Subject: vacuum chambers for our teaching and research labs

We need about 40 stainless vacuum chambers a year, each upright on its own stand with a turbo pump below. Ports are CF to ISO 3669, so our feedthroughs fit.

An experiment up to 130 mm across and 250 mm tall goes in from above through a DN160 opening. We want a 120 mm clear view of it, a spare DN160 port opposite the window, and two DN63 ports facing each other. After a bake at 130 °C the chamber should reach 1e-7 mbar.

Dry nitrogen at 0.2 bar gauge arrives in a 6 mm hose. The user lets it in by hand, and pressure must never rise faster than 15 mbar/s. If the regulator fails, the glass must survive. Students force hand controls, so allow 2 N m, and allow a 100 N knock on the gas connection. The gauge goes away for calibration and must come off without opening a copper joint.

Each lab has 24 V at 10 A and a roughing line with a KF25 end.

The lid must be no higher than 1500 mm. Floor space is 700 x 1150 mm, fixings included, and the whole may weigh 90 kg. The floors are concrete and may be drilled. A 200 N push at the lid must not tip it. Pump makers quote 2 kN m for a seized rotor in this class; the chamber must then stay on its stand. We keep adding instruments round the chamber and don't want to drill for them.

We aim to pay 12,000 euros, pump and gauge apart. We expect a maker with general machining, sheet metal work and welding, and the usual suppliers of castings, mouldings, printed parts, extrusions, glass-to-metal seals, surface treatment and vacuum components.

## Design

**What the air and the users do to it**

Under vacuum, air presses every wall with 0.1 MPa. On the lid, inside its 166.1 mm knife edge, that is 0.1 x π/4 x 166.1² = 2.2 kN. These are small loads for steel. The harder cases are the glass, the bake, a forced knob, a push on a tall, light stand, and the pump's 2 kN m.

**A shell wide enough for its own ports**

The DN160 ports use 154 mm tube. A shell of the same tube would be cut away by two opposite ports. I take a 203 mm tube, 300 long: at its bore, 29 mm of wall remains between a DN160 hole and the DN63 hole beside it. End plates bring it down to DN160 necks, whose 150 mm bore passes the 130 mm experiment.

The alternative is a block milled from solid. To carry a 203 mm flange face it must be about 210 x 210 x 300, a 104 kg billet. That loses on price, so the body is welded from tube.

The wall is 3.5 mm. As an endless plain tube it buckles at 2.2 x 193,000 x (3.5/203)³ = 2.2 MPa, over 20 times the load. The thickness is there for the ends, where a bored register takes 1 mm and leaves 2.5. The 154 x 2 port tubes, by the same sum, buckle at 9 bar.

**Nine ports and room for the nuts**

The window faces the spare DN160 port, and the DN63 ports face each other across them. Valve and gauge sit on DN40 ports above and below one DN63 port, 106 mm from its centre, which leaves 14 mm between flange rims. A third DN40 port points 40° upward to the rear, for pressure relief.

Of the level side flanges the rear DN160 one is tightest, 27.5 mm off the shell. Its bolts project 9.4 mm behind it, so a 6.8 mm nut goes in sideways.

All vacuum metal in the body is 304L. Knife tips lie 0.65 mm below each face, so a 2 mm copper gasket is bitten 0.35 mm a side. Radial grooves lead helium to it for leak testing.

**A window that survives the bake**

Glass held rigidly in a steel flange would be strained as the flange grows. I buy a weldable window: a 138 mm borosilicate pane, 10 thick, fused into a folded Kovar sleeve 0.6 thick, which flexes. The pane bears about 1.2 x 0.1 x (69/10)² = 5.7 MPa. At 8 mm thick it would bear 8.9, more than I want in glass under lasting load.

A bought burst disc on the tilted port opens at 0.7 bar gauge. Its 19 mm bore is nearly 600 times the valve's widest opening, so the valve can't outrun it.

**Letting gas in slowly**

A bought fine leak valve would take a large share of the price, so I make one from turned parts. A needle meters in a 2 mm throat, an O-ring shuts off, and a welded bellows keeps air out.

A single M8 x 1 screw would lift 1 mm a turn. Instead the brass spindle runs on M8 x 1 in the bonnet and on M5 x 0.5 over the stem. The stem lifts by the difference, 0.5 mm a turn, so 2.5 mm takes five turns. A pin in a keyway stops the stem turning and twisting the bellows.

At full lift the gap round the plated needle is 0.48 mm². At 0.2 l/s per mm² and 1200 mbar it passes about 115 mbar l/s. In 14 litres that is 8 mbar/s.

The needle rubs dry, so it is ground to 1.96 mm and hard-chromed to 1.98. Stem, guide and bellows are 316L.

**A gauge that comes off**

Two short adapters put a KF25 joint between the chamber and the gauge. A hinged clamp with a wing nut opens it, and both copper joints stay shut. The price is one more fluoroelastomer ring exposed to vacuum, besides the valve's seat seal.

**A stand that takes instruments, but not yet a seized pump**

A welded steel frame would need drilling for each new instrument. Slotted 30 x 30 aluminium profile takes a nut anywhere, and needs only sawing and a thread in the foot of each leg. Thirty lengths, joined by 70 corner brackets, make a frame 535 x 1000 with its deck at 900.

Four rails on the deck enclose a 216 mm opening, through which the 203 mm pump flange passes. Three solid steel pedestals, 47 mm tall, carry the body. A jack post supports the fourth side without making it rock.

With three pedestals at 123 mm radius, 2 kN m puts 2000 x 0.1297/0.0403 = 6.4 kN on the worst one. Each is therefore 50 mm wide along the pull and held by two M8 screws.

Loose on the floor, the stand would tip at 770 N x 0.2525/1.35 = 144 N, short of the 200 asked. So each foot has a lug for an M10 floor anchor.

**Making 40 a year**

No piece repays tooling at this volume.

- Shell: sawn tube, ends bored, ports cut on a five-axis mill. The registers suit any stock tube, which is never quite round.
- Port tubes: the 154 and 70 mm ones turned to size, all coped by milling, flush with the shell's bore.
- Flanges, blanks and plates: turned and drilled. Knife and recess are cut in one chucking.
- Valve parts and adapters: turned, with a reamed throat and a broached keyway. The bellows is edge-welded from diaphragms.
- Pedestals and lugs: sawn bar. The three wide lugs' 10 mm holes take up welding errors round M8 screws.
- Carrier: laser-cut from 4 mm sheet. The four blind M4 holes for its screws are tapped in both end plates, which so stay one part.

Bought: pump (400 l/s, air cooled), gauge, window, burst disc, gaskets, KF clamp and ring, O-rings, brackets, feet, push-in fitting and all fasteners.

**Order of assembly**

1. In a fixture, weld port tubes and flanges to the shell, then the end plates through their bores, then necks, lugs and earth stud. Sealing welds lie on the vacuum side, so they trap no gas.
2. Leak test, electropolish and clean.
3. Build the stand, screw the body to its pedestals and raise the jack post.
4. Slide the carrier in level through the rear port, lower it across the bottom bore and screw it down from above with a long ball-ended key. Bolt on the pump. Weld the window into its flange and bolt it on, then blanks and burst disc.
5. Weld and test the valve's bellows insert before seals and brass go on. Fit valve, hose and gauge, then the lid.
6. Anchor the feet before the pump runs. Bolt them down in the shop before step 3's body goes on, and in the lab before any other work.

**Check against the brief**

- Experiment 130 x 250: met; 150 mm opening, 292 mm above the carrier. With nothing under it, the experiment would pass down the 150 mm bottom neck to the pump's screen. So a carrier, 160 x 90 x 4, lies across the lower end plate's bore, held by four vented M4 screws. It goes in level and end first through the open rear port, as it is too long to lie flat in the lid's opening. Fifteen 16 mm holes keep almost half the bore open to the pump. The brief names no load, so I set a limit of 20 kg: 200 N at mid-span is 200 x 150/4 = 7500 N mm, and over the 112 mm³ left between the holes 67 MPa, under 0.6 of the 170 yield.
- Clear view 120: met, 138.
- Ports: met, to ISO 3669.
- 1e-7 mbar after a 130 °C bake: to be tested. The body is meant for 150 °C, with hose, fitting and gauge electronics off. The weak spot is the window sleeve's weld, estimated near yield in a 150 °C bake. Its stress over repeated bakes at 130 °C must be worked out before release; if it yields, the flange needs a thin weld lip that gives.
- Under 15 mbar/s: by sum from 0.2 bar gauge about 8 in the empty chamber, and 11 round a solid 130 x 250 experiment; to be tested. If the regulator fails: missed, as the rate grows with the supply pressure. The gas line needs a relief valve, vented outdoors, that holds it under 0.4 bar gauge at the failed regulator's full flow: 11 x 1.4/1.2 = 13 mbar/s. The labs must tell us that flow before the valve and its vent can be sized.
- Glass safe if the regulator fails: 4 MPa at 0.7 bar; the disc's opening pressure is to be tested.
- Knob forced with 2 N m: to be tested. The estimated thrust is 1.8 kN; over the stem thread's 15 mm² root that is 120 MPa, under the 170 yield of annealed bar but above 102, the 0.6 of yield I allow in ordinary use. The stem is therefore cut from cold-drawn 316L bar with 350 MPa certified yield, where 120/0.6 = 200 would do.
- 100 N on the gas connection: met by sum at the metal tube's end, 46 mm out: 100 x 46/47 = 98 MPa at its root, under the 102 I allow in 304L; the soft hose beyond it bends.
- Gauge off without opening copper: met.
- 24 V, 10 A: met; the pump takes 6.3 A and the gauge 0.1.
- KF25 roughing line: met, at the pump.
- Nitrogen from a 6 mm hose: met, by a push-in reducer on the valve's 10 mm hose.
- Lid below 1500: met, 1352 over the bolt heads.
- Floor space: met, 625 x 1010 over feet and lugs.
- 90 kg: met as modelled, 78.7; the braces and the pedestals' stops must stay within the 11.3 kg left.
- 200 N at the lid: met only when anchored; the three feet on the pushed side then pull up with about 150 N together.
- Seized rotor: missed. It isn't shown that the pedestals hold the chamber: the 6.4 kN runs along the deck's slots, where only the clamping of two M8 screws resists it. They need stops fixed to the deck, and the load on their slot nuts must be worked out. The corner brackets would slip or bend and the stand would need rebuilding. So deck and legs need steel gussets and diagonal braces, to be sized for 2 kN m, and the feet's M8 studs must be checked under the same torque; the braces use up some of the 11.3 kg left and some open slots.
- Instruments without drilling: met. Sliding nuts enter the top rails at their open ends; slots closed by a neighbour need nuts that swivel in through the mouth.
- 12,000 euros: not costed; made and bought parts must both be priced first. Stock tube, sawn profile, the made valve and catalogue parts serve it.

One nuisance remains: three pump nuts sit behind pedestals and leave a spanner only 30° of swing.

The model that follows has neither the bracing, nor the pedestals' stops, nor the relief valve. All three hold up its release.

design.py (build123d, millimetres) builds the pieces and their assembly, and ends with product, the parts list, where each made piece names the folder of its shop programs. Its other words: bodies: what moves as one, the first standing still; joins: how the copies of a body hold; joints: a tree, each at 0 in the pose drawn; after: joints that move first; stops: copies that meet at the end of a range; couples: gears, screws, belts and cables; springs: their two ends; cables: drawn only; order: each copy with the way it comes from, and how far; show: about six seconds of the product at work; along: threaded on before the wire is fixed; yearly: how many are made in a year; spec: the ratings, loads, sizes and flows of such a product; harnesses: wires and cables with their ends, holds and runs, cut to length; fills: oil, gas, sand, potting or vacuum in a vessel, not drawn. Part 1 of 2:

FILE: design.py
"""Stainless CF vacuum chamber with viewport, inlet valve, gauge and turbo pump, on a profile stand."""
from collections import namedtuple
from math import copysign, radians, tan

from build123d import *


# ---- CF faces, ISO 3669
CF = namedtuple("CF", "od thick holes hole circle bolt length recess knife gasket tube wall")
CF40 = CF(70, 12.7, 6, 6.7, 58.7, 6, 35, 48.3, 41.9, 39, 38, 1.5)
CF63 = CF(114, 17.5, 8, 8.4, 92.2, 8, 50, 82.5, 77.2, 63.7, 70, 2)
CF160 = CF(203, 22, 20, 8.4, 181, 8, 55, 171.4, 166.1, 152.5, 154, 2)
KNIFE_TIP, KNIFE_FLOOR, KNIFE_FLANK, KNIFE_BACK = 0.65, 1.2, 20, 0.2
KNIFE_ROOT, ROOT_FALL = 1.2, 0.06  # the valley's floor, beyond the gasket's bite, has the shape of the tool's end
GASKET_T, GASKET_PLAY = 2, 0.15
LEAK_W, LEAK_DEPTH = 2.4, 0.8  # helium test grooves
WELD_LIP, WELD_PLAY = 6, 0.3  # face to tube end, and the tube's play in its socket
EDGE = 0.5
CLEAR = {4: 4.5, 5: 5.5, 6: 6.6, 8: 9}  # clearance holes, ISO 273

# ---- KF25 face, ISO 2861
KF_OD, KF_RIM, KF_TAPER, KF_RECESS, KF_DEPTH, KF_WEB = 40, 3, 15, 26.2, 2.5, 3.9
REDUCER = CF40._replace(tube=28, wall=2)
ADAPTER_L, CLAMP_TURN, CLAMP_D, CLAMP_W, CLAMP_EYE, CLAMP_EAR, CLAMP_PIN = 40, 110, 56, 16, 35, 9, 4
EAR_W, SWING_AT, SWING_EYE, SWING_T, SWING_L = 12, 5.5, 9, 5, 26  # the clamp's swing bolt

# ---- Chamber
SHELL_D, SHELL_L, SHELL_Z = 203, 300, 962
SHELL_WALL = 3.5
SHELL_BORE = SHELL_D - 2 * SHELL_WALL
PLATE_D, PLATE_T, NECK_FREE = 206, 7, 32
PLATE_SPIGOT, PLATE_SOCKET = 2, 4
REGISTER_D, REGISTER_L = SHELL_BORE + 2, PLATE_SPIGOT + 0.2  # bored true in any shell tube, for the plates' spigots
NECK_L = PLATE_SOCKET + NECK_FREE + CF160.thick - WELD_LIP
END_REACH = PLATE_T + NECK_FREE + CF160.thick
CARRIER_L, CARRIER_W, CARRIER_T, CARRIER_TAP, CARRIER_SCREW = 160, 90, 4, 6, 8  # narrow enough to go in through the rear port
GAS_HOLE, GAS_PITCH = 16, 22  # the carrier's holes, open to the pump
CENTRE_H, SMALL_STEP, REACH, REAR_REACH, TILT, TILT_REACH, LID_TURN = 144, 106, 155, 151, 40, 206, 39
Port = namedtuple("Port", "cf azimuth height tilt reach")
PORTS = {
    "window": Port(CF160, -45, CENTRE_H, 0, REACH),
    "rear": Port(CF160, 135, CENTRE_H, 0, REAR_REACH),
    "front": Port(CF63, -135, CENTRE_H, 0, REACH),
    "back": Port(CF63, 45, CENTRE_H, 0, REACH),
    "valve": Port(CF40, -135, CENTRE_H + SMALL_STEP, 0, REACH),
    "gauge": Port(CF40, -135, CENTRE_H - SMALL_STEP, 0, REACH),
    "tilted": Port(CF40, 45, CENTRE_H, TILT, TILT_REACH),
}
EARTH_AZIMUTH, EARTH_H, STUD_L, STUD_FOOT, TERMINAL_T, WAVE_T = 70, 20, 16, 0.8, 1, 0.5  # earth stud
PANE_D, FOLD_TOP = 138, 21
PANE_T, PANE_Z, SLEEVE_WALL = 10, 5.5, 0.6
BURST_D, BURST_H, BURST_BORE, BURST_FOIL = 32, 10, 19, 0.3

# ---- Inlet valve; heights from its flange's face
NECK_D, HEAD_D, HEAD_Z, BODY_END, BONNET_END = 32, 47, 34, 39, 55
INLET_Z, INLET_D, INLET_FROM, INLET_L = 26, 8, 13, 49
KNOB_D, KNOB_Z, KNOB_T, KNOB_EDGE = 45, 67, 14, 1.5
SPINDLE_D, PITCH, BONNET_SCREWS, BONNET_CIRCLE = 8, 1, 3, 37
STROKE, THROAT_D, WELL_D, SEAT_D, SEAT_Z, CAVITY_D = 2.5, 2, 9.5, 12.8, 13, 22  # the seat is a 45 degree cone
CORD, SEAL_GAP, SEAT_SEAL_D, GLAND_D = 2, 1.5, 7, 27.4  # O-rings squeezed 22 to 25% to a metal stop
NOSE_D, NOSE_T, NOSE_ROOT, SEAL_GROOVE = 9.2, 1, 7.2, 2.3
CONE_Z, NOSE_Z = SEAT_Z - (SEAT_D - WELL_D) / 2, SEAT_Z - SEAL_GROOVE - NOSE_T
NEEDLE_PLAY, CHROME_T = 0.02, 0.01  # the needle rubs dry in the throat, so it is hard-chromed to size against galling
NEEDLE_D, NEEDLE_L, NEEDLE_LAND, NEEDLE_TAPER = THROAT_D - NEEDLE_PLAY - 2 * CHROME_T, 5, 2, 5  # as ground
WELL_Z, TIP_Z = NOSE_Z - 0.3, NOSE_Z - NEEDLE_L
BELLOWS_OD, BELLOWS_ID, BELLOWS_Z, BELLOWS_L = 19, 11, 16.5, 13
LIP_T, LIP_RELIEF, LIP_ROOT = 0.5, 1.1, 16  # thin lips to which the bellows is edge-welded
GUIDE_D, GUIDE_T, GUIDE_BORE, POCKET_D, SLIDE_PLAY, NIP = 44, 2, 8, 11, 0.1, 0.3
ROD_D, STOP_D, STOP_Z = GUIDE_BORE - 0.05, 10, BELLOWS_Z + BELLOWS_L - STROKE
KEY_D, KEY_L, KEY_Z, KEY_TIP, KEYWAY_W, KEYWAY_TO = 2, 8, 35, 5.2, 2.1, 5.5
ROD_END, STEM_END, FINE_D, FINE_PITCH, FINE_TAP, FINE_DRILL = 40, 50, 5, 0.5, 11, 13
SPINDLE_Z, ROOF_Z = ROD_END + 1.5, ROD_END + STROKE + 0.5
LEAD = PITCH - FINE_PITCH  # the stem's lift in one turn of the differential screw
SHANK_D, SHANK_L, SHANK_FLAT, SET_SCREW_Z = 6, 9, 2.5, 5.5
KNOB_HOLE, FLAT_Z, SET_SCREW_D, SET_SCREW_L, SET_SCREW_SINK = SHANK_L + 1, KNOB_Z + 2, 5, 10, 10
SHOULDER_Z, INLET_SOCKET, INLET_BORE = 13, INLET_D + WELD_PLAY, 4
TAIL_D, BARB_D, BARB_TIP, BARB_L = 6.2, 6.8, 5.6, 4
SCREW_SINK, SCREW_ROOM = 4.5, 7.5
KNOB_TURN = 360 * STROKE / LEAD
HOSE_D, HOSE_BORE, HOSE_FROM, HOSE_L = 10, 6, 48, 64
CLIP_AT, CLIP_W, TAIL_FROM = HOSE_FROM + 4, 5, HOSE_FROM - INLET_FROM
FITTING_FROM, FITTING_L, FITTING_GRIP = 98, 37, 14

# ---- Gauge and pump
GAUGE_D, MAGNET_Z, CASE_Z, GAUGE_L, PLUG_OFF, PLUG_L = 61, 27, 47, 96, 12, 36
PUMP_D, PUMP_L, PUMP_MOUTH, SCREEN_Z, SCREEN_T = 156, 180, 148, 4, 0.5
DRIVE_SIZE, DRIVE_AT, DRIVE_TURN = (92, 62, 80), (58, -96, 745), 8

# ---- Stand of 30 x 30 profile, slot 8
BAR, BAR_R, SLOT, SLOT_LIP, SLOT_ROOM, SLOT_DEPTH, CORE_HOLE = 30, 2, 8.2, 2.2, 16.5, 9, 6.8
TOP_Z, MID_Z, LOW_Z = 885, 535, 90  # centre lines of the three frames
RAIL_X, NEST, MIDDLE_LEG_Y, TIE_Y, SHELF_Y = 252.5, 123, 210, -306, -80
RAIL_L, FOOT_H, FOOT_THREAD, FOOT_IN = 1000, 40, 20, 16
ANCHOR_X, ANCHOR_HOLE, ANCHOR_W, ANCHOR_T = 45, 11, 30, 5  # each foot's lug takes an M10 floor anchor
END_Y, DECK = (RAIL_L - BAR) / 2, TOP_Z + BAR / 2
LEG_L, CROSS_L, NEST_L = TOP_Z - BAR / 2 - FOOT_H, 2 * RAIL_X - BAR, 2 * NEST - BAR
FRONT_SIDE_L, REAR_SIDE_L = END_Y + MIDDLE_LEG_Y - BAR, END_Y - MIDDLE_LEG_Y - BAR
NUT_TOP, NUT_FOOT, SLOT_BEVEL = -0.7, -7, 4
BRACKET, BRACKET_W, BRACKET_T, BRACKET_HOLE = 35, 28, 4.5, 21
BLOCK, BLOCK_H, POST_D, POST_THREAD = 20, 12, 10, 33
LUG_L, LUG_W, LUG_T, LUG_FROM = 40, 20, 8, -35
POST_FLATS, POST_FLATS_L = 8, 7
PEDESTAL_W, PEDESTAL_PITCH, WIDE_LUG_L = 50, 28, 47
LUG_HOLE, LUG_WASHER_T = 10, 2  # wide holes take up the welding's errors
SPARE_L, SPARE_X, SPARE_Y = 65, -206, -192  # two studs that stand in the deck's slots, for accessories
POST_Z = DECK - SLOT_DEPTH + 1.5
LUG_Z = SHELL_Z - PLATE_T - LUG_T
POST_L, PEDESTAL_H = LUG_Z - POST_Z, LUG_Z - DECK

# ---- Hexagon fasteners: across flats, head, nut, washer's outside
Hex = namedtuple("Hex", "flats head nut washer")
HEX = {5: Hex(8, 3.5, 4.7, 10), 6: Hex(10, 4, 5.2, 12), 8: Hex(13, 5.3, 6.8, 16)}
WASHER_T = 1.6
UP = (Align.CENTER, Align.CENTER, Align.MIN)
DOWN = (Align.CENTER, Align.CENTER, Align.MAX)
FLIP = Rot(180, 0, 0)


def turned(points):
    """A solid of revolution about z, from a closed outline of (radius, z)."""
    with BuildPart() as part:
        with BuildSketch(Plane.XZ):
            with BuildLine():
                Polyline(*points, close=True)
            make_face()
        revolve(axis=Axis.Z)
    return part.part


def ring(outside, bore, z0, z1):
    return turned([(bore / 2, z0), (outside / 2, z0), (outside / 2, z1), (bore / 2, z1)])


def tube_bore(cf):
    return cf.tube - 2 * cf.wall


def bolt_places(cf):
    return PolarLocations(cf.circle / 2, cf.holes, 180 / cf.holes).local_locations


def knife_edge(cf):
    """From the recess floor over the knife's tip to the mouth of the recess."""
    tip, wall = cf.knife / 2, cf.recess / 2
    root = KNIFE_TIP + (wall - KNIFE_ROOT - tip) * tan(radians(KNIFE_FLANK))
    return [(tip - KNIFE_BACK, -KNIFE_FLOOR), (tip, -KNIFE_TIP), (wall - KNIFE_ROOT, -root), (wall, -root - ROOT_FALL), (wall, 0)]


# ---- Flanges: the sealing face at z = 0, the metal below it
def cf_flange(cf, bored):
    r = cf.od / 2
    rim = [(r - EDGE, 0), (r, -EDGE), (r, EDGE - cf.thick), (r - EDGE, -cf.thick)]
    disc = turned([(0, -KNIFE_FLOOR), *knife_edge(cf), *rim, (0, -cf.thick)])
    holes = bolt_places(cf)
    with BuildPart() as part:
        add(disc)
        with Locations(holes):
            Hole(cf.hole / 2)
        with BuildSketch():
            Rectangle(cf.od + 2, LEAK_W)
            Circle(cf.recess / 2 - EDGE, mode=Mode.SUBTRACT)
        extrude(amount=-LEAK_DEPTH, mode=Mode.SUBTRACT)
        if bored:
            with Locations(Pos(0, 0, -cf.thick) * FLIP):
                CounterBoreHole(tube_bore(cf) / 2, (cf.tube + WELD_PLAY) / 2, cf.thick - WELD_LIP)
    return part.part


def make_cf160_flange():
    return cf_flange(CF160, bored=True)


def make_cf63_flange():
    return cf_flange(CF63, bored=True)


def make_cf40_flange():
    return cf_flange(CF40, bored=True)


def make_reducer_flange():
    return cf_flange(REDUCER, bored=True)


def make_cf160_blank():
    return cf_flange(CF160, bored=False)


def make_cf63_blank():
    return cf_flange(CF63, bored=False)


def make_burst_disc():
    """Its foil tears before the gas line can overload the pane, and blows up and to the rear."""
    flange = cf_flange(CF40, bored=False)
    with BuildPart() as part:
        add(flange)
        Hole(BURST_BORE / 2, CF40.thick - BURST_FOIL)
        with Locations((0, 0, -CF40.thick - BURST_H)):
            Cylinder(BURST_D / 2, BURST_H, align=UP)
            Hole(BURST_BORE / 2, BURST_H)
    return part.part


def make_gasket(cf):
    """Copper gasket as it lies between two knife edges, dented by both."""
    half, outer, tip = GASKET_T / 2, (cf.recess - GASKET_PLAY) / 2, cf.knife / 2
    bite = half - KNIFE_TIP
    side = [(cf.gasket / 2, half), (tip - KNIFE_BACK * bite / (KNIFE_FLOOR - KNIFE_TIP), half), (tip, KNIFE_TIP),
            (tip + bite / tan(radians(KNIFE_FLANK)), half), (outer, half)]
    return turned(side + [(r, -z) for r, z in reversed(side)])


# ---- Welded body
def port_frame(port):
    """The port's sealing face in the shell's coordinates, z outward."""
    return Pos(0, 0, port.height) * Rot(0, 0, port.azimuth + 90) * Rot(90 - port.tilt, 0, 0) * Pos(0, 0, port.reach)


def make_shell():
    with BuildPart() as part:
        Cylinder(SHELL_D / 2, SHELL_L, align=UP)
        Hole(SHELL_BORE / 2)
        with Locations((0, 0, 0), (0, 0, SHELL_L)):
            Hole(REGISTER_D / 2, REGISTER_L)
        for port in PORTS.values():
            with Locations(port_frame(port)):
                Cylinder((port.cf.tube + WELD_PLAY) / 2, port.reach, align=DOWN, mode=Mode.SUBTRACT)
    return part.part


def port_tube(port):
    """A tube from the flange's socket to the shell, coped flush with the shell's bore."""
    with BuildPart() as part:
        with BuildSketch(Plane.XY.offset(-WELD_LIP)):
            Circle(port.cf.tube / 2)
            Circle(tube_bore(port.cf) / 2, mode=Mode.SUBTRACT)
        extrude(amount=WELD_LIP - port.reach)
        with Locations((0, 0, -port.reach)):
            Cylinder(SHELL_BORE / 2, SHELL_L, rotation=(port.tilt - 90, 0, 0), mode=Mode.SUBTRACT)
    return part.part


def make_large_tube():
    return port_tube(PORTS["window"])


def make_rear_tube():
    return port_tube(PORTS["rear"])


def make_medium_tube():
    return port_tube(PORTS["front"])


def make_small_tube():
    return port_tube(PORTS["valve"])


def make_tilted_tube():
    return port_tube(PORTS["tilted"])


def make_neck():
    return ring(CF160.tube, tube_bore(CF160), 0, NECK_L)


def make_end_plate():
    with BuildPart() as part:
        Cylinder(PLATE_D / 2, PLATE_T, align=UP)
        chamfer(part.edges().sort_by(Axis.Z)[-1], EDGE)
        Cylinder((REGISTER_D - WELD_PLAY) / 2, PLATE_SPIGOT, align=DOWN)
        with Locations((0, 0, PLATE_T)):
            CounterBoreHole(tube_bore(CF160) / 2, (CF160.tube + WELD_PLAY) / 2, PLATE_SOCKET)
        with Locations(Pos(0, 0, -PLATE_SPIGOT)), Locations(CARRIER_HOLES):
            Hole(2, CARRIER_TAP)  # M4, blind
    return part.part


CARRIER_HOLES = GridLocations(CARRIER_W - 14, CARRIER_L - 12, 2, 2).local_locations


def make_carrier():
    """It lies across the lower end plate's bore, and keeps the experiment out of the pump's neck."""
    with BuildPart() as part:
        Box(CARRIER_W, CARRIER_L, CARRIER_T, align=UP)
        with Locations(CARRIER_HOLES):
            Hole(CLEAR[4] / 2)
        with GridLocations(GAS_PITCH, GAS_PITCH, 3, 5):
            Hole(GAS_HOLE / 2)
    return part.part


def make_carrier_screw():
    """Bored through, so that no gas is trapped below it."""
    blank = make_cap_screw(4, CARRIER_SCREW, 7, 3)
    with BuildPart() as part:
        add(blank)
        Hole(0.5)
    return part.part


PEDESTAL_HOLES = GridLocations(0, PEDESTAL_PITCH, 1, 2).local_locations


def make_lug(length=LUG_L, width=LUG_W):
    with BuildPart() as part:
        with Locations((LUG_FROM + length / 2, 0)):
            Box(length, width, LUG_T, align=UP)
    return part.part


def make_wide_lug():
    blank = make_lug(WIDE_LUG_L, PEDESTAL_W)
    with BuildPart() as part:
        add(blank)
        with Locations(PEDESTAL_HOLES):
            Hole(LUG_HOLE / 2)
    return part.part


# ---- Viewport; heights from its flange's face
def make_window_sleeve():
    """A thin folded collar: its inner leg is fused to the pane, and its long outer leg gives as the flange grows in a bake."""
    inner, outer, w = PANE_D / 2, tube_bore(CF160) / 2, SLEEVE_WALL
    middle, fold = (inner + outer + w) / 2, (outer + w - inner) / 2
    crest = FOLD_TOP - fold
    with BuildPart() as part:
        with BuildSketch(Plane.XZ):
            with BuildLine():
                Polyline((inner + w, crest), (inner + w, PANE_Z), (inner, PANE_Z), (inner, crest))
                ThreePointArc((inner, crest), (middle, FOLD_TOP), (outer + w, crest))
                Polyline((outer + w, crest), (outer + w, WELD_LIP + w), (CF160.tube / 2, WELD_LIP + w),
                         (CF160.tube / 2, WELD_LIP), (outer, WELD_LIP), (outer, crest))
                ThreePointArc((outer, crest), (middle, FOLD_TOP - w), (inner + w, crest))
            make_face()
        revolve(axis=Axis.Z)
    return part.part


def make_pane():
    with BuildPart() as part:
        Cylinder(PANE_D / 2, PANE_T, align=UP)
    return part.part


# ---- Inlet valve
BONNET_HOLES = PolarLocations(BONNET_CIRCLE / 2, BONNET_SCREWS, 90).local_locations
INLET = Pos(0, 0, INLET_Z) * Rot(0, 90, 0)
KEY = Pos(0, 0, KEY_Z) * Rot(0, 90, 0)
NEEDLE = [(NEEDLE_D / 2 - (NEEDLE_L - NEEDLE_LAND) * tan(radians(NEEDLE_TAPER)), TIP_Z),
          (NEEDLE_D / 2, NOSE_Z - NEEDLE_LAND), (NEEDLE_D / 2, NOSE_Z)]


def make_valve_body():
    blank = turned([(THROAT_D / 2, WELD_LIP), (REDUCER.tube / 2, WELD_LIP), (REDUCER.tube / 2, SHOULDER_Z),
                    (NECK_D / 2, SHOULDER_Z), (NECK_D / 2, HEAD_Z), (HEAD_D / 2, HEAD_Z), (HEAD_D / 2, BODY_END),
                    (GLAND_D / 2, BODY_END), (GLAND_D / 2, BODY_END - SEAL_GAP), (CAVITY_D / 2, BODY_END - SEAL_GAP),
                    (CAVITY_D / 2, SEAT_Z), (SEAT_D / 2, SEAT_Z), (WELL_D / 2, CONE_Z), (WELL_D / 2, WELL_Z),
                    (THROAT_D / 2, WELL_Z)])
    with BuildPart() as part:
        add(blank)
        with Locations(Pos(0, 0, BODY_END)), Locations(BONNET_HOLES):
            Hole(2, BODY_END - HEAD_Z)  # M4
        with Locations(INLET * Pos(0, 0, NECK_D / 2)):
            CounterBoreHole(INLET_BORE / 2, INLET_SOCKET / 2, NECK_D / 2 - INLET_FROM, NECK_D / 2)
    return part.part


def make_inlet_tube():
    """A thick tube, turned down to a barbed tail for a hose of 6 bore."""
    bore, barb = INLET_BORE / 2, INLET_L - BARB_L
    return turned([(bore, 0), (INLET_D / 2, 0), (INLET_D / 2, TAIL_FROM), (TAIL_D / 2, TAIL_FROM), (TAIL_D / 2, barb),
                   (BARB_D / 2, barb), (BARB_TIP / 2, INLET_L), (bore, INLET_L)])


def weld_lip(z, way):
    """From the lip's edge at z round the relief behind it."""
    back, relief = z + way * LIP_T, z + way * (LIP_T + LIP_RELIEF)
    return [(BELLOWS_OD / 2, z), (BELLOWS_OD / 2, back), (LIP_ROOT / 2, back), (LIP_ROOT / 2, relief)]


def make_valve_stem():
    """The seal, captive behind the nose, shuts off, with the disc as its metal stop; once it has lifted, the needle meters.

    The shoulder inside the bellows meets the guide at full lift.
    """
    nose, root, rod, fine = NOSE_D / 2, NOSE_ROOT / 2, ROD_D / 2, FINE_D / 2
    blank = turned([(0, TIP_Z), *NEEDLE, (nose - EDGE, NOSE_Z), (nose, NOSE_Z + EDGE), (nose, NOSE_Z + NOSE_T),
                    (root, NOSE_Z + NOSE_T), (root, SEAT_Z), (BELLOWS_OD / 2, SEAT_Z),
                    (BELLOWS_OD / 2, BELLOWS_Z - LIP_T - LIP_RELIEF), *reversed(weld_lip(BELLOWS_Z, -1)),
                    (STOP_D / 2, BELLOWS_Z), (STOP_D / 2, STOP_Z), (rod, STOP_Z), (rod, ROD_END), (fine, ROD_END),
                    (fine, STEM_END - EDGE), (fine - EDGE, STEM_END), (0, STEM_END)])
    with BuildPart() as part:
        add(blank)
        with Locations(KEY):
            Hole(KEY_D / 2)
    return part.part


def make_bellows():
    return ring(BELLOWS_OD, BELLOWS_ID, 0, BELLOWS_L)


def make_stem_guide():
    """The stem's pin runs in the keyway, so that the bellows is never twisted."""
    spigot, rim, foot = (CAVITY_D - SLIDE_PLAY) / 2, (GUIDE_D - SLIDE_PLAY) / 2, BELLOWS_Z + BELLOWS_L
    nose = foot + LIP_T + LIP_RELIEF
    blank = turned([(GUIDE_BORE / 2, foot), *weld_lip(foot, 1), (spigot - EDGE, nose), (spigot, nose + EDGE),
                    (spigot, BODY_END), (rim, BODY_END), (rim, BODY_END + GUIDE_T), (GUIDE_BORE / 2, BODY_END + GUIDE_T)])
    with BuildPart() as part:
        add(blank)
        with Locations(Pos(0, 0, BODY_END + GUIDE_T)), Locations(BONNET_HOLES):
            Hole(CLEAR[4] / 2)
        with Locations((KEYWAY_TO / 2, 0)):
            Box(KEYWAY_TO, KEYWAY_W, BONNET_END, align=UP, mode=Mode.SUBTRACT)
    return part.part


def make_bonnet():
    """Its screws clamp the guide's rim onto the body, and its thread carries the spindle."""
    foot, roof, pocket = BODY_END + NIP, ROOF_Z, POCKET_D / 2
    blank = turned([(GUIDE_D / 2, foot), (HEAD_D / 2, foot), (HEAD_D / 2, BONNET_END - EDGE),
                    (HEAD_D / 2 - EDGE, BONNET_END), (SPINDLE_D / 2, BONNET_END), (SPINDLE_D / 2, roof), (pocket, roof),
                    (pocket, BODY_END + GUIDE_T), (GUIDE_D / 2, BODY_END + GUIDE_T)])
    with BuildPart() as part:
        add(blank)
        with Locations(Pos(0, 0, BONNET_END)), Locations(BONNET_HOLES):
            CounterBoreHole(CLEAR[4] / 2, SCREW_ROOM / 2, SCREW_SINK)
    return part.part


def make_spindle():
    """A differential screw: M8 x 1 outside in the bonnet, M5 x 0.5 inside on the stem."""
    r, shank = SPINDLE_D / 2, (SHANK_D - SLIDE_PLAY) / 2
    blank = turned([(0, SPINDLE_Z), (r - EDGE, SPINDLE_Z), (r, SPINDLE_Z + EDGE), (r, KNOB_Z - EDGE), (r - EDGE, KNOB_Z),
                    (shank, KNOB_Z), (shank, KNOB_Z + SHANK_L), (0, KNOB_Z + SHANK_L)])
    with BuildPart() as part:
        add(blank)
        with Locations((0, 0, SPINDLE_Z)):
            Hole(FINE_D / 2, FINE_TAP)
            Hole((FINE_D - FINE_PITCH) / 2, FINE_DRILL)
        with Locations((0, -SHANK_FLAT - 1, FLAT_Z)):
            Box(SHANK_D, 2, SHANK_L, align=UP, mode=Mode.SUBTRACT)
    return part.part


def make_knob():
    with BuildPart() as part:
        Cylinder(KNOB_D / 2, KNOB_T, align=UP)
        chamfer(part.edges().filter_by(GeomType.CIRCLE), KNOB_EDGE)
        Hole(SHANK_D / 2, KNOB_HOLE)
        with Locations(Pos(0, -KNOB_D / 2, SET_SCREW_Z) * Rot(90, 0, 0)):
            CounterBoreHole(SET_SCREW_D / 2, CLEAR[SET_SCREW_D] / 2, SET_SCREW_SINK, KNOB_D / 2)  # M5
    return part.part


def make_hose():
    return ring(HOSE_D, HOSE_BORE, 0, HOSE_L)


def make_hose_clip():
    """A spring band: pinching its two ears frees the hose for a bake."""
    band = ring(HOSE_D + 1, HOSE_D - 0.2, 0, CLIP_W)
    with BuildPart() as part:
        add(band)
        with PolarLocations(HOSE_D / 2 + 2.2, 2, -125, 140):  # underneath
            Box(4, 0.6, CLIP_W, align=UP)
    return part.part


def make_fitting():
    """Push-in reducer for hoses of 10 and 6."""
    return turned([(6, 0), (9, 0), (9.5, 1), (9.5, 17), (6.8, 22), (6.8, FITTING_L), (4, FITTING_L), (4, FITTING_L - 5),
                   (3, FITTING_L - 5), (3, FITTING_GRIP), (HOSE_D / 2, FITTING_GRIP), (HOSE_D / 2, 5), (6, 5)])


def make_release_collar(hose, rim):
    r = hose / 2
    return turned([(r, -5), (r + 1, -5), (r + 1, 1.5), (rim / 2, 1.5), (rim / 2, 3.5), (rim / 2 - 1, 4), (r, 4)])


# ---- Gauge line
def kf_back(radius):
    """A KF flange's thickness at this radius."""
    return KF_RIM + (KF_OD / 2 - radius) * tan(radians(KF_TAPER))


def make_kf_stub():
    tube, bore, end = REDUCER.tube / 2, tube_bore(REDUCER) / 2, WELD_LIP - ADAPTER_L
    return turned([(KF_RECESS / 2, 0), (KF_OD / 2, 0), (KF_OD / 2, -KF_RIM), (tube, -kf_back(tube)), (tube, end),
                   (bore, end), (bore, -KF_DEPTH), (KF_RECESS / 2, -KF_DEPTH)])


def make_centring_ring():
    side = [(12, KF_WEB / 2 + 2), (13, KF_WEB / 2 + 2), (13, KF_WEB / 2), (14.6, KF_WEB / 2), (14, 0.8)]
    return turned(side + [(r, -z) for r, z in reversed(side)])


def make_clamp_half(forked):
    """Half of a hinged KF25 clamp: the hinge on +x, the slotted ear for the swing bolt on -x."""
    flank = [(15.5, CLAMP_W / 2), *[(r, KF_WEB / 2 + kf_back(r)) for r in (15.5, 22)]]
    side = [(CLAMP_D / 2, CLAMP_W / 2 - 2), (CLAMP_D / 2 - 2, CLAMP_W / 2), *flank]
    hoop = turned(side + [(r, -z) for r, z in reversed(side)])
    with BuildPart() as part:
        add(hoop)
        split(bisect_by=Plane.ZX.offset(1))
        for z, thick in [(-CLAMP_W / 2, 5), (CLAMP_W / 2 - 5, 5)] if forked else [(-2.8, 5.6)]:
            with BuildSketch(Plane.XY.offset(z)):
                SlotCenterPoint((CLAMP_EYE - 5, 6), (CLAMP_EYE, 0), 10)
            extrude(amount=thick)
        with Locations((2 - CLAMP_EYE, SWING_AT)):
            Box(18, 2 * (CLAMP_EAR - SWING_AT), EAR_W)
        with Locations((CLAMP_EYE, 0)):
            Hole((CLAMP_PIN if forked else CLAMP_PIN + SLIDE_PLAY) / 2)
        with Locations((-CLAMP_EYE - 2, SWING_AT)):
            Box(SWING_EYE + 5, SWING_EYE, SWING_T + 0.4, mode=Mode.SUBTRACT)
        if not forked:
            with Locations((-CLAMP_EYE, SWING_AT)):
                Hole(CLAMP_PIN / 2)
    return part.part


def make_swing_bolt():
    with BuildPart() as part:
        Cylinder(SWING_EYE / 2, SWING_T + 0.2, rotation=(90, 0, 0))
        Cylinder(SWING_T / 2, SWING_L, align=UP)
        with Locations(Rot(90, 0, 0)):
            Hole((CLAMP_PIN + SLIDE_PLAY) / 2)
    return part.part


def make_gauge_head():
    """Flange, measuring cell and magnet ring of the gauge."""
    flange = cf_flange(CF40, bored=False)
    cell = turned([(0, -CF40.thick), (17, -CF40.thick), (17, -MAGNET_Z), (GAUGE_D / 2 - 1, -MAGNET_Z),
                   (GAUGE_D / 2, -MAGNET_Z - 1), (GAUGE_D / 2, -CASE_Z), (0, -CASE_Z)])
    with BuildPart() as part:
        add([flange, cell])
        Hole(12, CASE_Z - 6)
        with Locations(Rot(0, 0, -10) * Pos(GAUGE_D / 2, 0, 10 - CASE_Z) * Rot(0, 90, 0)):  # the case's lock screw
            Hole(4.5, 2)
            Cylinder(3.5, 2, align=DOWN)
            Hole(1.5, 1.5)
    return part.part


def make_gauge_case():
    with BuildPart() as part:
        Cylinder(GAUGE_D / 2, GAUGE_L - CASE_Z, align=UP)
        fillet(part.edges().sort_by(Axis.Z)[-1], 2)
        with Locations((0, PLUG_OFF, GAUGE_L - CASE_Z)):
            Hole(7.5, 8)
        with Locations((0, -4, GAUGE_L - CASE_Z)), GridLocations(11, 0, 2, 1):  # wells of the pilot lamp and the trimmer
            Hole(1.5, 2)
    return part.part


def make_gauge_plug():
    with BuildPart() as part:
        with BuildSketch():
            RectangleRounded(20, 20, 2)
        extrude(amount=12)
        with Locations((0, 0, -8)):
            Cylinder(7.5, 26, align=UP)
        Cylinder(3.2, PLUG_L, align=UP)
    return part.part


def make_plug_boot():
    return turned([(3.2, 18), (6.5, 18), (6, 26), (4.8, 28), (4.3, PLUG_L), (3.2, PLUG_L)])


# ---- Turbo pump
DRIVE = Rot(0, 0, DRIVE_TURN) * Pos(DRIVE_AT)
BACKING_PORT = Rot(0, 0, 90 - LID_TURN) * Pos(PUMP_D / 2 + 30, 0, 40 - PUMP_L) * Rot(0, 90, 0)


def make_pump():
    flange, foreline = make_cf160_blank(), make_kf_stub()
    with BuildPart() as part:
        add(flange)
        with Locations((0, 0, -CF160.thick)):
            Cylinder(PUMP_D / 2, PUMP_L - CF160.thick, align=DOWN)
        chamfer(part.edges().sort_by(Axis.Z)[0], 5)
        Hole(PUMP_MOUTH / 2, 30)
        with Locations(BACKING_PORT):
            add(foreline)  # KF25, for the laboratory's roughing pump
    return part.part


def make_pump_screen():
    """It keeps what is dropped in the chamber out of the rotor."""
    with BuildPart() as part:
        with BuildSketch() as slots:
            with GridLocations(PUMP_MOUTH / 2, 4, 2, 34):
                Rectangle(PUMP_MOUTH / 2 - 3, 3)
            Circle(PUMP_MOUTH / 2 - 3, mode=Mode.INTERSECT)
        Cylinder(PUMP_MOUTH / 2, SCREEN_T, align=UP)
        extrude(slots.sketch, SCREEN_T, mode=Mode.SUBTRACT)
    return part.part


def make_pump_drive():
    """The fan behind its louvres cools the pump's case."""
    wide, deep, high = DRIVE_SIZE
    with BuildPart() as part:
        Box(wide, deep, high)
        with BuildSketch(Plane.XZ.offset(deep / 2)):
            with Locations((5, 0)), GridLocations(38, 7, 2, 10):
                Rectangle(36, 4)
        extrude(amount=-6, mode=Mode.SUBTRACT)
        with Locations((-DRIVE_AT[0], -DRIVE_AT[1])):
            Hole(PUMP_D / 2)
    return part.part


# ---- Stand
def profile(length):
    h, floor = BAR / 2, BAR / 2 - SLOT_DEPTH
    half = [(h, SLOT / 2), (h - SLOT_LIP, SLOT / 2), (h - SLOT_LIP, SLOT_ROOM / 2), (floor + SLOT_BEVEL, SLOT_ROOM / 2),
            (floor, SLOT_ROOM / 2 - SLOT_BEVEL)]
    with BuildPart() as part:
        with BuildSketch():
            RectangleRounded(BAR, BAR, BAR_R)
            with PolarLocations(0, 4):
                Polygon(*half, *[(x, -y) for x, y in reversed(half)], align=None, mode=Mode.SUBTRACT)
            Circle(CORE_HOLE / 2, mode=Mode.SUBTRACT)
        extrude(amount=length)
    return part.part


def make_top_rail():
    return profile(RAIL_L)


def make_cross_member():
    return profile(CROSS_L)


def make_nest_rail():
    return profile(NEST_L)


def make_front_side_rail():
    return profile(FRONT_SIDE_L)


def make_rear_side_rail():
    return profile(REAR_SIDE_L)


def make_leg():
    bar = profile(LEG_L)
    with BuildPart() as part:
        add(bar)
        Hole(4, FOOT_THREAD)  # M8 for the foot
    return part.part


def make_foot():
    with BuildPart() as part:
        with BuildSketch():
            SlotCenterPoint((ANCHOR_X / 2, 0), (ANCHOR_X, 0), ANCHOR_W)
        extrude(amount=ANCHOR_T)
        with Locations((ANCHOR_X, 0)):
            Hole(ANCHOR_HOLE / 2)
        Cone(20, 10, 12, align=UP)
        Cylinder(4, FOOT_H + FOOT_IN, align=UP)
        with BuildSketch(Plane.XY.offset(12)):
            RegularPolygon(6.5, 6, major_radius=False)
        extrude(amount=6)
    return part.part


def make_bracket():
    """Cast corner bracket: its legs lie along x and y, with a gusset on each side."""
    b, t = BRACKET, BRACKET_T
    with BuildPart() as part:
        with BuildSketch():
            Polygon((0, 0), (b, 0), (b, t), (b - 3, t), (t, b - 3), (t, b), (0, b), align=None)
        extrude(amount=BRACKET_W / 2, both=True)
        with Locations((t + b / 2, t + b / 2)):
            Box(b, b, BRACKET_W - 6, mode=Mode.SUBTRACT)
        with Locations(BRACKET_SEATS):
            Hole(CLEAR[6] / 2, t)
    return part.part


def make_slot_nut(thread):
    """Sliding nut for slot 8; z = 0 is the profile's face."""
    # the sprung ball that keeps it in place in an upright slot is left off
    half = [(3.9, NUT_TOP), (3.9, -SLOT_LIP), (7.8, -SLOT_LIP), (7.8, -4.8), (5.6, NUT_FOOT)]
    with BuildPart() as part:
        with BuildSketch(Plane.YZ):
            Polygon(*half, *[(-y, z) for y, z in reversed(half)], align=None)
        extrude(amount=8, both=True)
        Hole(thread / 2)
    return part.part


def make_post_block():
    with BuildPart() as part:
        Box(BLOCK, BLOCK, BLOCK_H, align=UP)
        Hole(CLEAR[8] / 2)
    return part.part


POST_OUTLINE = [(3.2, 0), (4, 0.8), (4, POST_THREAD), (POST_D / 2, POST_THREAD + 1), (POST_D / 2, POST_L)]


def make_post():
    """A jack: it is screwed up against the front lug by its flats, and locked."""
    blank = turned([(0, 0), *POST_OUTLINE, (0, POST_L)])
    with BuildPart() as part:
        add(blank)
        with Locations((0, 0, POST_L)), GridLocations(0, POST_FLATS + POST_D, 1, 2):
            Box(POST_D, POST_D, POST_FLATS_L, align=DOWN, mode=Mode.SUBTRACT)
    return part.part


def make_pedestal():
    """Three of these carry the chamber, and lead the torque of a seized pump into the deck."""
    with BuildPart() as part:
        Box(BLOCK, PEDESTAL_W, PEDESTAL_H, align=UP)
        with Locations(PEDESTAL_HOLES):
            Hole(CLEAR[8] / 2)
    return part.part


# ---- Standard parts
def hexagon(flats, height):
    """A hexagon with its corners chamfered on both faces."""
    r = flats / 2
    crown = turned([(0, 0), (r - 0.05, 0), (1.16 * r, 0.12 * r), (1.16 * r, height - 0.12 * r), (r - 0.05, height), (0, height)])
    with BuildPart() as part:
        with BuildSketch():
            RegularPolygon(r, 6, major_radius=False)
        extrude(amount=height)
        add(crown, mode=Mode.INTERSECT)
    return part.part


def make_bolt(d, length):
    head = hexagon(HEX[d].flats, HEX[d].head)
    with BuildPart() as part:
        add(head)
        Cylinder(d / 2, length, align=DOWN)
    return part.part


def make_nut(d):
    blank = hexagon(HEX[d].flats, HEX[d].nut)
    with BuildPart() as part:
        add(blank)
        Hole(d / 2)
    return part.part


def make_washer(d, thick=WASHER_T):
    return ring(HEX[d].washer, d + 0.4, 0, thick)


def socket_screw(outline, key, top):
    blank = turned(outline)
    with BuildPart() as part:
        add(blank)
        with BuildSketch(Plane.XY.offset(top)):
            RegularPolygon(key / 2, 6, major_radius=False)
        extrude(amount=-0.65 * key, mode=Mode.SUBTRACT)
    return part.part


def make_cap_screw(d, length, head, key):
    return socket_screw([(0, -length), (d / 2, -length), (d / 2, 0), (head / 2, 0), (head / 2, d), (0, d)], key, d)


def make_pin(d, length, align=UP):
    with BuildPart() as part:
        Cylinder(d / 2, length, align=align)
    return part.part


def make_set_screw():
    r = SET_SCREW_D / 2
    return socket_screw([(0, -SET_SCREW_L), (r - EDGE, -SET_SCREW_L), (r, EDGE - SET_SCREW_L), (r, 0), (0, 0)], 2.5, 0)


def make_earth_stud():
    with BuildPart() as part:
        Cylinder(3.75, STUD_FOOT, align=UP)
        Cylinder(3, STUD_L, align=UP)
    return part.part


def make_wing_nut():
    with BuildPart() as part:
        Cone(5, 4, 6.5, align=UP)
        with BuildSketch(Plane.XZ):
            Polygon((3, 2.3), (4.6, 2.3), (9.7, 6), (12.5, 11.5), (8.5, 13), (3, 6.5), align=None)
            mirror(about=Plane.YZ)
        extrude(amount=1, both=True)
        Hole(2.5)
    return part.part


def make_o_ring(bore, cord):
    with BuildPart() as part:
        Torus((bore + cord) / 2, cord / 2)
    return part.part


# ---- Places on the chamber
SHELL = Pos(0, 0, SHELL_Z)
ENDS = [SHELL * Pos(0, 0, SHELL_L) * Rot(0, 0, LID_TURN), SHELL * Rot(0, 0, LID_TURN) * FLIP]
FACE = {"lid": ENDS[0] * Pos(0, 0, END_REACH), "pump": ENDS[1] * Pos(0, 0, END_REACH),
        **{name: SHELL * port_frame(port) for name, port in PORTS.items()}}
FACE["head"] = FACE["gauge"] * Pos(0, 0, 2 * ADAPTER_L + KF_WEB)
SIZE = {"lid": CF160, "pump": CF160, **{name: port.cf for name, port in PORTS.items()}, "head": CF40}
WINDOW, VALVE, GAUGE = FACE["window"], FACE["valve"], FACE["head"]
KF_JOINT = FACE["gauge"] * Pos(0, 0, ADAPTER_L + KF_WEB / 2) * Rot(0, 0, CLAMP_TURN)
PLUG = GAUGE * Pos(0, PLUG_OFF, GAUGE_L)
CLAMP_SCREW = KF_JOINT * Pos(-CLAMP_EYE, 0) * Rot(-90, 0, 0)
FORELINE = FACE["pump"] * FLIP * BACKING_PORT
EARTH = SHELL * Rot(0, 0, EARTH_AZIMUTH) * Pos(SHELL_D / 2, 0, EARTH_H) * Rot(0, 90, 0)
TERMINAL = EARTH * Pos(0, 0, STUD_FOOT + HEX[6].nut)
CARRIER = ENDS[1] * Pos(0, 0, -PLATE_SPIGOT) * FLIP


def faces(cf):
    return [name for name in FACE if SIZE[name] == cf]


def bolts(d):
    """(joint, place on its sealing plane) of each bolt; the gauge's own bolts go in from the adapter."""
    return [(name, FACE[name] * (FLIP if name == "head" else Pos()) * place * Rot(0, 0, 30))
            for name in FACE if SIZE[name].bolt == d for place in bolt_places(SIZE[name])]


def heads(cf):
    return [place * Pos(0, 0, cf.thick + WASHER_T) for name, place in bolts(cf.bolt) if SIZE[name] == cf]


def over(d):
    return [place * Pos(0, 0, SIZE[name].thick) for name, place in bolts(d)]


def under(d):
    return [place * FLIP * Pos(0, 0, SIZE[name].thick) for name, place in bolts(d)]


# ---- Places on the stand
SIDES = (-1, 1)
LEG_YS = (-END_Y, MIDDLE_LEG_Y, END_Y)
ALONG_X, ALONG_Y = Rot(0, 90, 0), Rot(-90, 0, 0)
CROSSES = [  # y, z and the ways along y in which it has brackets
    (-NEST, TOP_Z, SIDES), (NEST, TOP_Z, SIDES), (TIE_Y, TOP_Z, [1]), (SHELF_Y, MID_Z, [1]), (NEST, MID_Z, [-1]),
    *[(s * END_Y, z, [-s]) for z in (TOP_Z, MID_Z, LOW_Z) for s in SIDES],
    (MIDDLE_LEG_Y, MID_Z, [])]  # between the middle legs
MEMBERS = {  # length, and where each copy starts
    "Leg": (LEG_L, [Pos(s * RAIL_X, y, FOOT_H) for s in SIDES for y in LEG_YS]),
    "Top rail": (RAIL_L, [Pos(s * RAIL_X, -RAIL_L / 2, TOP_Z) * ALONG_Y for s in SIDES]),
    "Front side rail": (FRONT_SIDE_L, [Pos(s * RAIL_X, BAR / 2 - END_Y, z) * ALONG_Y for s in SIDES for z in (MID_Z, LOW_Z)]),
    "Rear side rail": (REAR_SIDE_L, [Pos(s * RAIL_X, BAR / 2 + MIDDLE_LEG_Y, z) * ALONG_Y for s in SIDES for z in (MID_Z, LOW_Z)]),
    "Cross member": (CROSS_L, [Pos(-CROSS_L / 2, y, z) * ALONG_X for y, z, _ in CROSSES]),
    "Nest rail": (NEST_L, [Pos(s * NEST, -NEST_L / 2, TOP_Z) * ALONG_Y for s in SIDES]),
}
BRACKET_SEATS = [Plane((BRACKET_HOLE, 0, 0), (1, 0, 0), (0, 1, 0)).location, Plane((0, BRACKET_HOLE, 0), (0, 1, 0), (1, 0, 0)).location]
*PEDESTALS, POST = [Rot(0, 0, 90 * i) * Pos(NEST, 0) for i in range(4)]
LUG_SCREWS = [place * hole for place in PEDESTALS for hole in PEDESTAL_HOLES]
SPARES = [Pos(SPARE_X, NEST, DECK), Pos(-RAIL_X, SPARE_Y, DECK) * Rot(0, 0, 90)]
FEET = [Pos(s * RAIL_X, y) * Rot(0, 0, 90 - 90 * s) for s in SIDES for y in LEG_YS]


def corner(node, a, b):
    """The inside corner between two members that leave this node along a and b."""
    a, b = Vector(a), Vector(b)
    return Plane(Vector(node) + (a + b) * BAR / 2, a, a.cross(b)).location


CORNERS = [
    *[corner((s * RAIL_X, y, TOP_Z), (0, way, 0), (0, 0, -1)) for s in SIDES for y, way in zip(LEG_YS, (1, -1, -1))],
    *[corner((s * RAIL_X, y, z), (0, way, 0), (0, 0, rise)) for s in SIDES for z, rise in [(MID_Z, -1), (LOW_Z, 1)]
      for y, way in [(-END_Y, 1), (MIDDLE_LEG_Y, -1), (MIDDLE_LEG_Y, 1), (END_Y, -1)]],
    *[corner((s * RAIL_X, y, z), (-s, 0, 0), (0, way, 0)) for y, z, ways in CROSSES for way in ways for s in SIDES],
    *[corner((s * NEST, end * NEST, TOP_Z), (way, 0, 0), (0, -end, 0)) for s in SIDES for end in SIDES for way in SIDES],
    *[corner((s * RAIL_X, y, z), (-s, 0, 0), (0, 0, 1 if z == LOW_Z else -1))  # from leg to cross member, against sway
      for y, z, _ in CROSSES if y in LEG_YS for s in SIDES],
]
SLOT_NUTS = [place * seat for place in CORNERS for seat in BRACKET_SEATS]
DECK_NUTS = [place * Pos(0, 0, DECK) * Rot(0, 0, 90) for place in (POST, *LUG_SCREWS)] + SPARES


def copies(piece, places, offset=Pos()):
    return [place * offset * piece for place in places]


def at(*names):
    return [FACE[name] for name in names]

if __name__ == "__main__":
    assembly = Compound(children=[
        SHELL * make_shell(),  # Shell-1
        *copies(make_end_plate(), ENDS),  # End plate
        *copies(make_neck(), ENDS, Pos(0, 0, PLATE_T - PLATE_SOCKET)),  # Neck
        WINDOW * make_large_tube(),  # Large tube-1
        FACE["rear"] * make_rear_tube(),  # Rear tube-1
        *copies(make_medium_tube(), at("front", "back")),  # Medium tube
        *copies(make_small_tube(), at("valve", "gauge")),  # Small tube
        FACE["tilted"] * make_tilted_tube(),  # Tilted tube-1
        *copies(make_cf160_flange(), [*at(*faces(CF160)), WINDOW * FLIP]),  # CF160 flange
        *copies(make_cf63_flange(), at("front", "back")),  # CF63 flange
        *copies(make_cf40_flange(), at("valve", "gauge", "tilted")),  # CF40 flange
        POST * Pos(0, 0, LUG_Z) * make_lug(),  # Lug-1
        *copies(make_wide_lug(), PEDESTALS, Pos(0, 0, LUG_Z)),  # Wide lug
        EARTH * make_earth_stud(),  # Earth stud-1
        *copies(make_nut(6), [TERMINAL * FLIP, TERMINAL * Pos(0, 0, TERMINAL_T + WAVE_T)]),  # Earth nut
        TERMINAL * Pos(0, 0, TERMINAL_T) * make_washer(6, WAVE_T),  # Earth washer-1
        CARRIER * make_carrier(),  # Carrier-1
        *copies(make_carrier_screw(), [CARRIER * hole for hole in CARRIER_HOLES], Pos(0, 0, CARRIER_T)),  # Carrier screw
        *copies(make_cf160_blank(), at("lid", "rear"), FLIP),  # CF160 blank
        *copies(make_cf63_blank(), at("front", "back"), FLIP),  # CF63 blank
        FACE["tilted"] * FLIP * make_burst_disc(),  # Burst disc-1
        *copies(make_gasket(CF160), at(*faces(CF160))),  # CF160 gasket
        *copies(make_gasket(CF63), at(*faces(CF63))),  # CF63 gasket
        *copies(make_gasket(CF40), at(*faces(CF40))),  # CF40 gasket
        *copies(make_bolt(8, CF160.length), heads(CF160)),  # M8 bolt
        *copies(make_bolt(8, CF63.length), heads(CF63)),  # Short M8 bolt
        *copies(make_washer(8), over(8)),  # M8 washer
        *copies(make_nut(8), under(8)),  # M8 nut
        *copies(make_bolt(6, CF40.length), heads(CF40)),  # M6 bolt
        *copies(make_washer(6), over(6)),  # M6 washer
        *copies(make_nut(6), under(6)),  # M6 nut
        WINDOW * make_window_sleeve(),  # Window sleeve-1
        WINDOW * Pos(0, 0, PANE_Z) * make_pane(),  # Pane-1
        *copies(make_reducer_flange(), [VALVE * FLIP, FACE["gauge"] * FLIP, GAUGE]),  # Reducer flange
        VALVE * make_valve_body(),  # Valve body-1
        VALVE * INLET * Pos(0, 0, INLET_FROM) * make_inlet_tube(),  # Inlet tube-1
        VALVE * make_valve_stem(),  # Valve stem-1
        VALVE * Pos(0, 0, SEAT_Z - SEAL_GAP / 2) * make_o_ring(SEAT_SEAL_D, CORD),  # Seat seal-1
        VALVE * Pos(0, 0, BELLOWS_Z) * make_bellows(),  # Bellows-1
        VALVE * make_stem_guide(),  # Stem guide-1
        VALVE * KEY * ring(KEY_D, 0.6 * KEY_D, KEY_TIP - KEY_L, KEY_TIP),  # Stem pin-1
        VALVE * Pos(0, 0, BODY_END - SEAL_GAP / 2) * make_o_ring(CAVITY_D, CORD),  # Bonnet seal-1
        VALVE * make_bonnet(),  # Bonnet-1
        *copies(make_cap_screw(4, 16, 7, 3), [VALVE * hole for hole in BONNET_HOLES], Pos(0, 0, BONNET_END - SCREW_SINK)),  # Bonnet screw
        VALVE * make_spindle(),  # Spindle-1
        VALVE * Pos(0, 0, KNOB_Z) * make_knob(),  # Knob-1
        VALVE * Pos(0, -SHANK_FLAT - SET_SCREW_L, KNOB_Z + SET_SCREW_Z) * Rot(90, 0, 0) * make_set_screw(),  # Set screw-1
        VALVE * INLET * Pos(0, 0, HOSE_FROM) * make_hose(),  # Hose-1
        VALVE * INLET * Pos(0, 0, CLIP_AT) * make_hose_clip(),  # Hose clip-1
        VALVE * INLET * Pos(0, 0, FITTING_FROM) * make_fitting(),  # Fitting-1
        VALVE * INLET * Pos(0, 0, FITTING_FROM) * FLIP * make_release_collar(HOSE_D, 18),  # Large collar-1
        VALVE * INLET * Pos(0, 0, FITTING_FROM + FITTING_L) * make_release_collar(6, 14),  # Small collar-1
        *copies(make_kf_stub(), [FACE["gauge"], GAUGE * FLIP], Pos(0, 0, ADAPTER_L)),  # KF stub
        KF_JOINT * make_centring_ring(),  # Centring ring-1
        KF_JOINT * make_o_ring(28, 5),  # KF seal-1
        KF_JOINT * make_clamp_half(forked=True),  # Clamp fork-1
        KF_JOINT * FLIP * make_clamp_half(forked=False),  # Clamp tongue-1
        KF_JOINT * Pos(CLAMP_EYE, 0, -CLAMP_W / 2) * make_pin(CLAMP_PIN, CLAMP_W),  # Clamp pin-1
        KF_JOINT * Pos(-CLAMP_EYE, -SWING_AT, -EAR_W / 2) * make_pin(CLAMP_PIN, EAR_W),  # Swing pin-1
        CLAMP_SCREW * Pos(0, 0, -SWING_AT) * make_swing_bolt(),  # Clamp screw-1
        CLAMP_SCREW * Pos(0, 0, CLAMP_EAR) * Rot(0, 0, 90) * make_wing_nut(),  # Wing nut-1
        GAUGE * FLIP * make_gauge_head(),  # Gauge head-1
        GAUGE * Pos(0, 0, CASE_Z) * make_gauge_case(),  # Gauge case-1
        PLUG * make_gauge_plug(),  # Gauge plug-1
        PLUG * make_plug_boot(),  # Plug boot-1
        FACE["pump"] * FLIP * make_pump(),  # Pump-1
        FACE["pump"] * Pos(0, 0, SCREEN_Z) * make_pump_screen(),  # Pump screen-1
        DRIVE * make_pump_drive(),  # Pump drive-1
        *copies(make_leg(), MEMBERS["Leg"][1]),  # Leg
        *copies(make_foot(), FEET),  # Foot
        *copies(make_nut(8), MEMBERS["Leg"][1], FLIP),  # Foot nut
        *copies(make_top_rail(), MEMBERS["Top rail"][1]),  # Top rail
        *copies(make_front_side_rail(), MEMBERS["Front side rail"][1]),  # Front side rail
        *copies(make_rear_side_rail(), MEMBERS["Rear side rail"][1]),  # Rear side rail
        *copies(make_cross_member(), MEMBERS["Cross member"][1]),  # Cross member
        *copies(make_nest_rail(), MEMBERS["Nest rail"][1]),  # Nest rail
        *copies(make_bracket(), CORNERS),  # Bracket
        *copies(make_slot_nut(6), SLOT_NUTS),  # Slot nut
        *copies(make_cap_screw(6, 12, 10, 5), SLOT_NUTS, Pos(0, 0, BRACKET_T)),  # Bracket screw
        *copies(make_slot_nut(8), DECK_NUTS),  # Post slot nut
        POST * Pos(0, 0, DECK) * make_post_block(),  # Post block-1
        POST * Pos(0, 0, DECK + BLOCK_H) * make_nut(8),  # Lock nut-1
        POST * Pos(0, 0, POST_Z) * make_post(),  # Post-1
        *copies(make_pedestal(), PEDESTALS, Pos(0, 0, DECK)),  # Pedestal
        *copies(ring(24, 8.4, 0, LUG_WASHER_T), LUG_SCREWS, Pos(0, 0, LUG_Z + LUG_T)),  # Lug washer
        *copies(make_cap_screw(8, 65, 13, 6), LUG_SCREWS, Pos(0, 0, LUG_Z + LUG_T + LUG_WASHER_T)),  # Lug screw
        *copies(make_pin(8, SPARE_L, DOWN), SPARES, Pos(0, 0, SPARE_L - SLOT_DEPTH)),  # Deck stud
    ])


# ---- Order of assembly
def point(place, x=0, y=0, z=0):
    return list((place * Pos(x, y, z)).position)


def way(place, x=0, y=0, z=1):
    return list((place * Pos(x, y, z)).position - place.position)


def named(piece, count):
    return [f"{piece}-{i + 1}" for i in range(count)]


def put(what, place, travel):
    """A step along the z axis of place; a negative travel comes from behind."""
    return {"put": [what] if isinstance(what, str) else what, "from": way(place, z=travel / abs(travel)), "travel": abs(travel)}


def group(name, *steps):
    return {"group": name, "steps": [{"put": [steps[0]]}, *steps[1:]]}


def gasket(name):
    kind = {CF40: "CF40", CF63: "CF63", CF160: "CF160"}[SIZE[name]]
    return put(f"{kind} gasket-{faces(SIZE[name]).index(name) + 1}", FACE[name], 50)


def bolt_up(name):
    """Washer and bolt, with anti-seize, from the front; on a side port the nut comes in sideways, between flange and shell."""
    cf, d, face, steps = SIZE[name], SIZE[name].bolt, FACE[name], []
    bolt, before = {CF40: "M6 bolt", CF63: "Short M8 bolt", CF160: "M8 bolt"}[cf], faces(cf).index(name) * cf.holes
    tail = cf.length - WASHER_T - 2 * cf.thick + EDGE
    holes = [(i, place) for i, (joint, place) in enumerate(bolts(d), 1) if joint == name]
    for k, (i, place) in enumerate(holes, before + 1):
        x, y, _ = Plane(face).to_local_coords(place.position).normalized() * 15
        sideways = {"put": [f"M{d} nut-{i}"], "path": [way(face, z=-tail), way(face, x, y, 0), way(face, copysign(120, x), 0, 0)]}
        steps += [put(f"M{d} washer-{i}", place, 15), put(f"{bolt}-{k}", place, cf.length + 10),
                  sideways if name in PORTS else put(f"M{d} nut-{i}", place, -tail)]
    return steps


def close(name, cover):
    return [gasket(name), put(cover, FACE[name], 50), *bolt_up(name)]


def holder(nut):
    """The member in whose slot this nut lies."""
    inside = (nut * Pos(0, 0, -BAR / 2)).position
    for piece, (length, places) in MEMBERS.items():
        for i, place in enumerate(places):
            x, y, z = Plane(place).to_local_coords(inside)
            if abs(x) + abs(y) < 1 and 0 < z < length:
                return f"{piece}-{i + 1}"
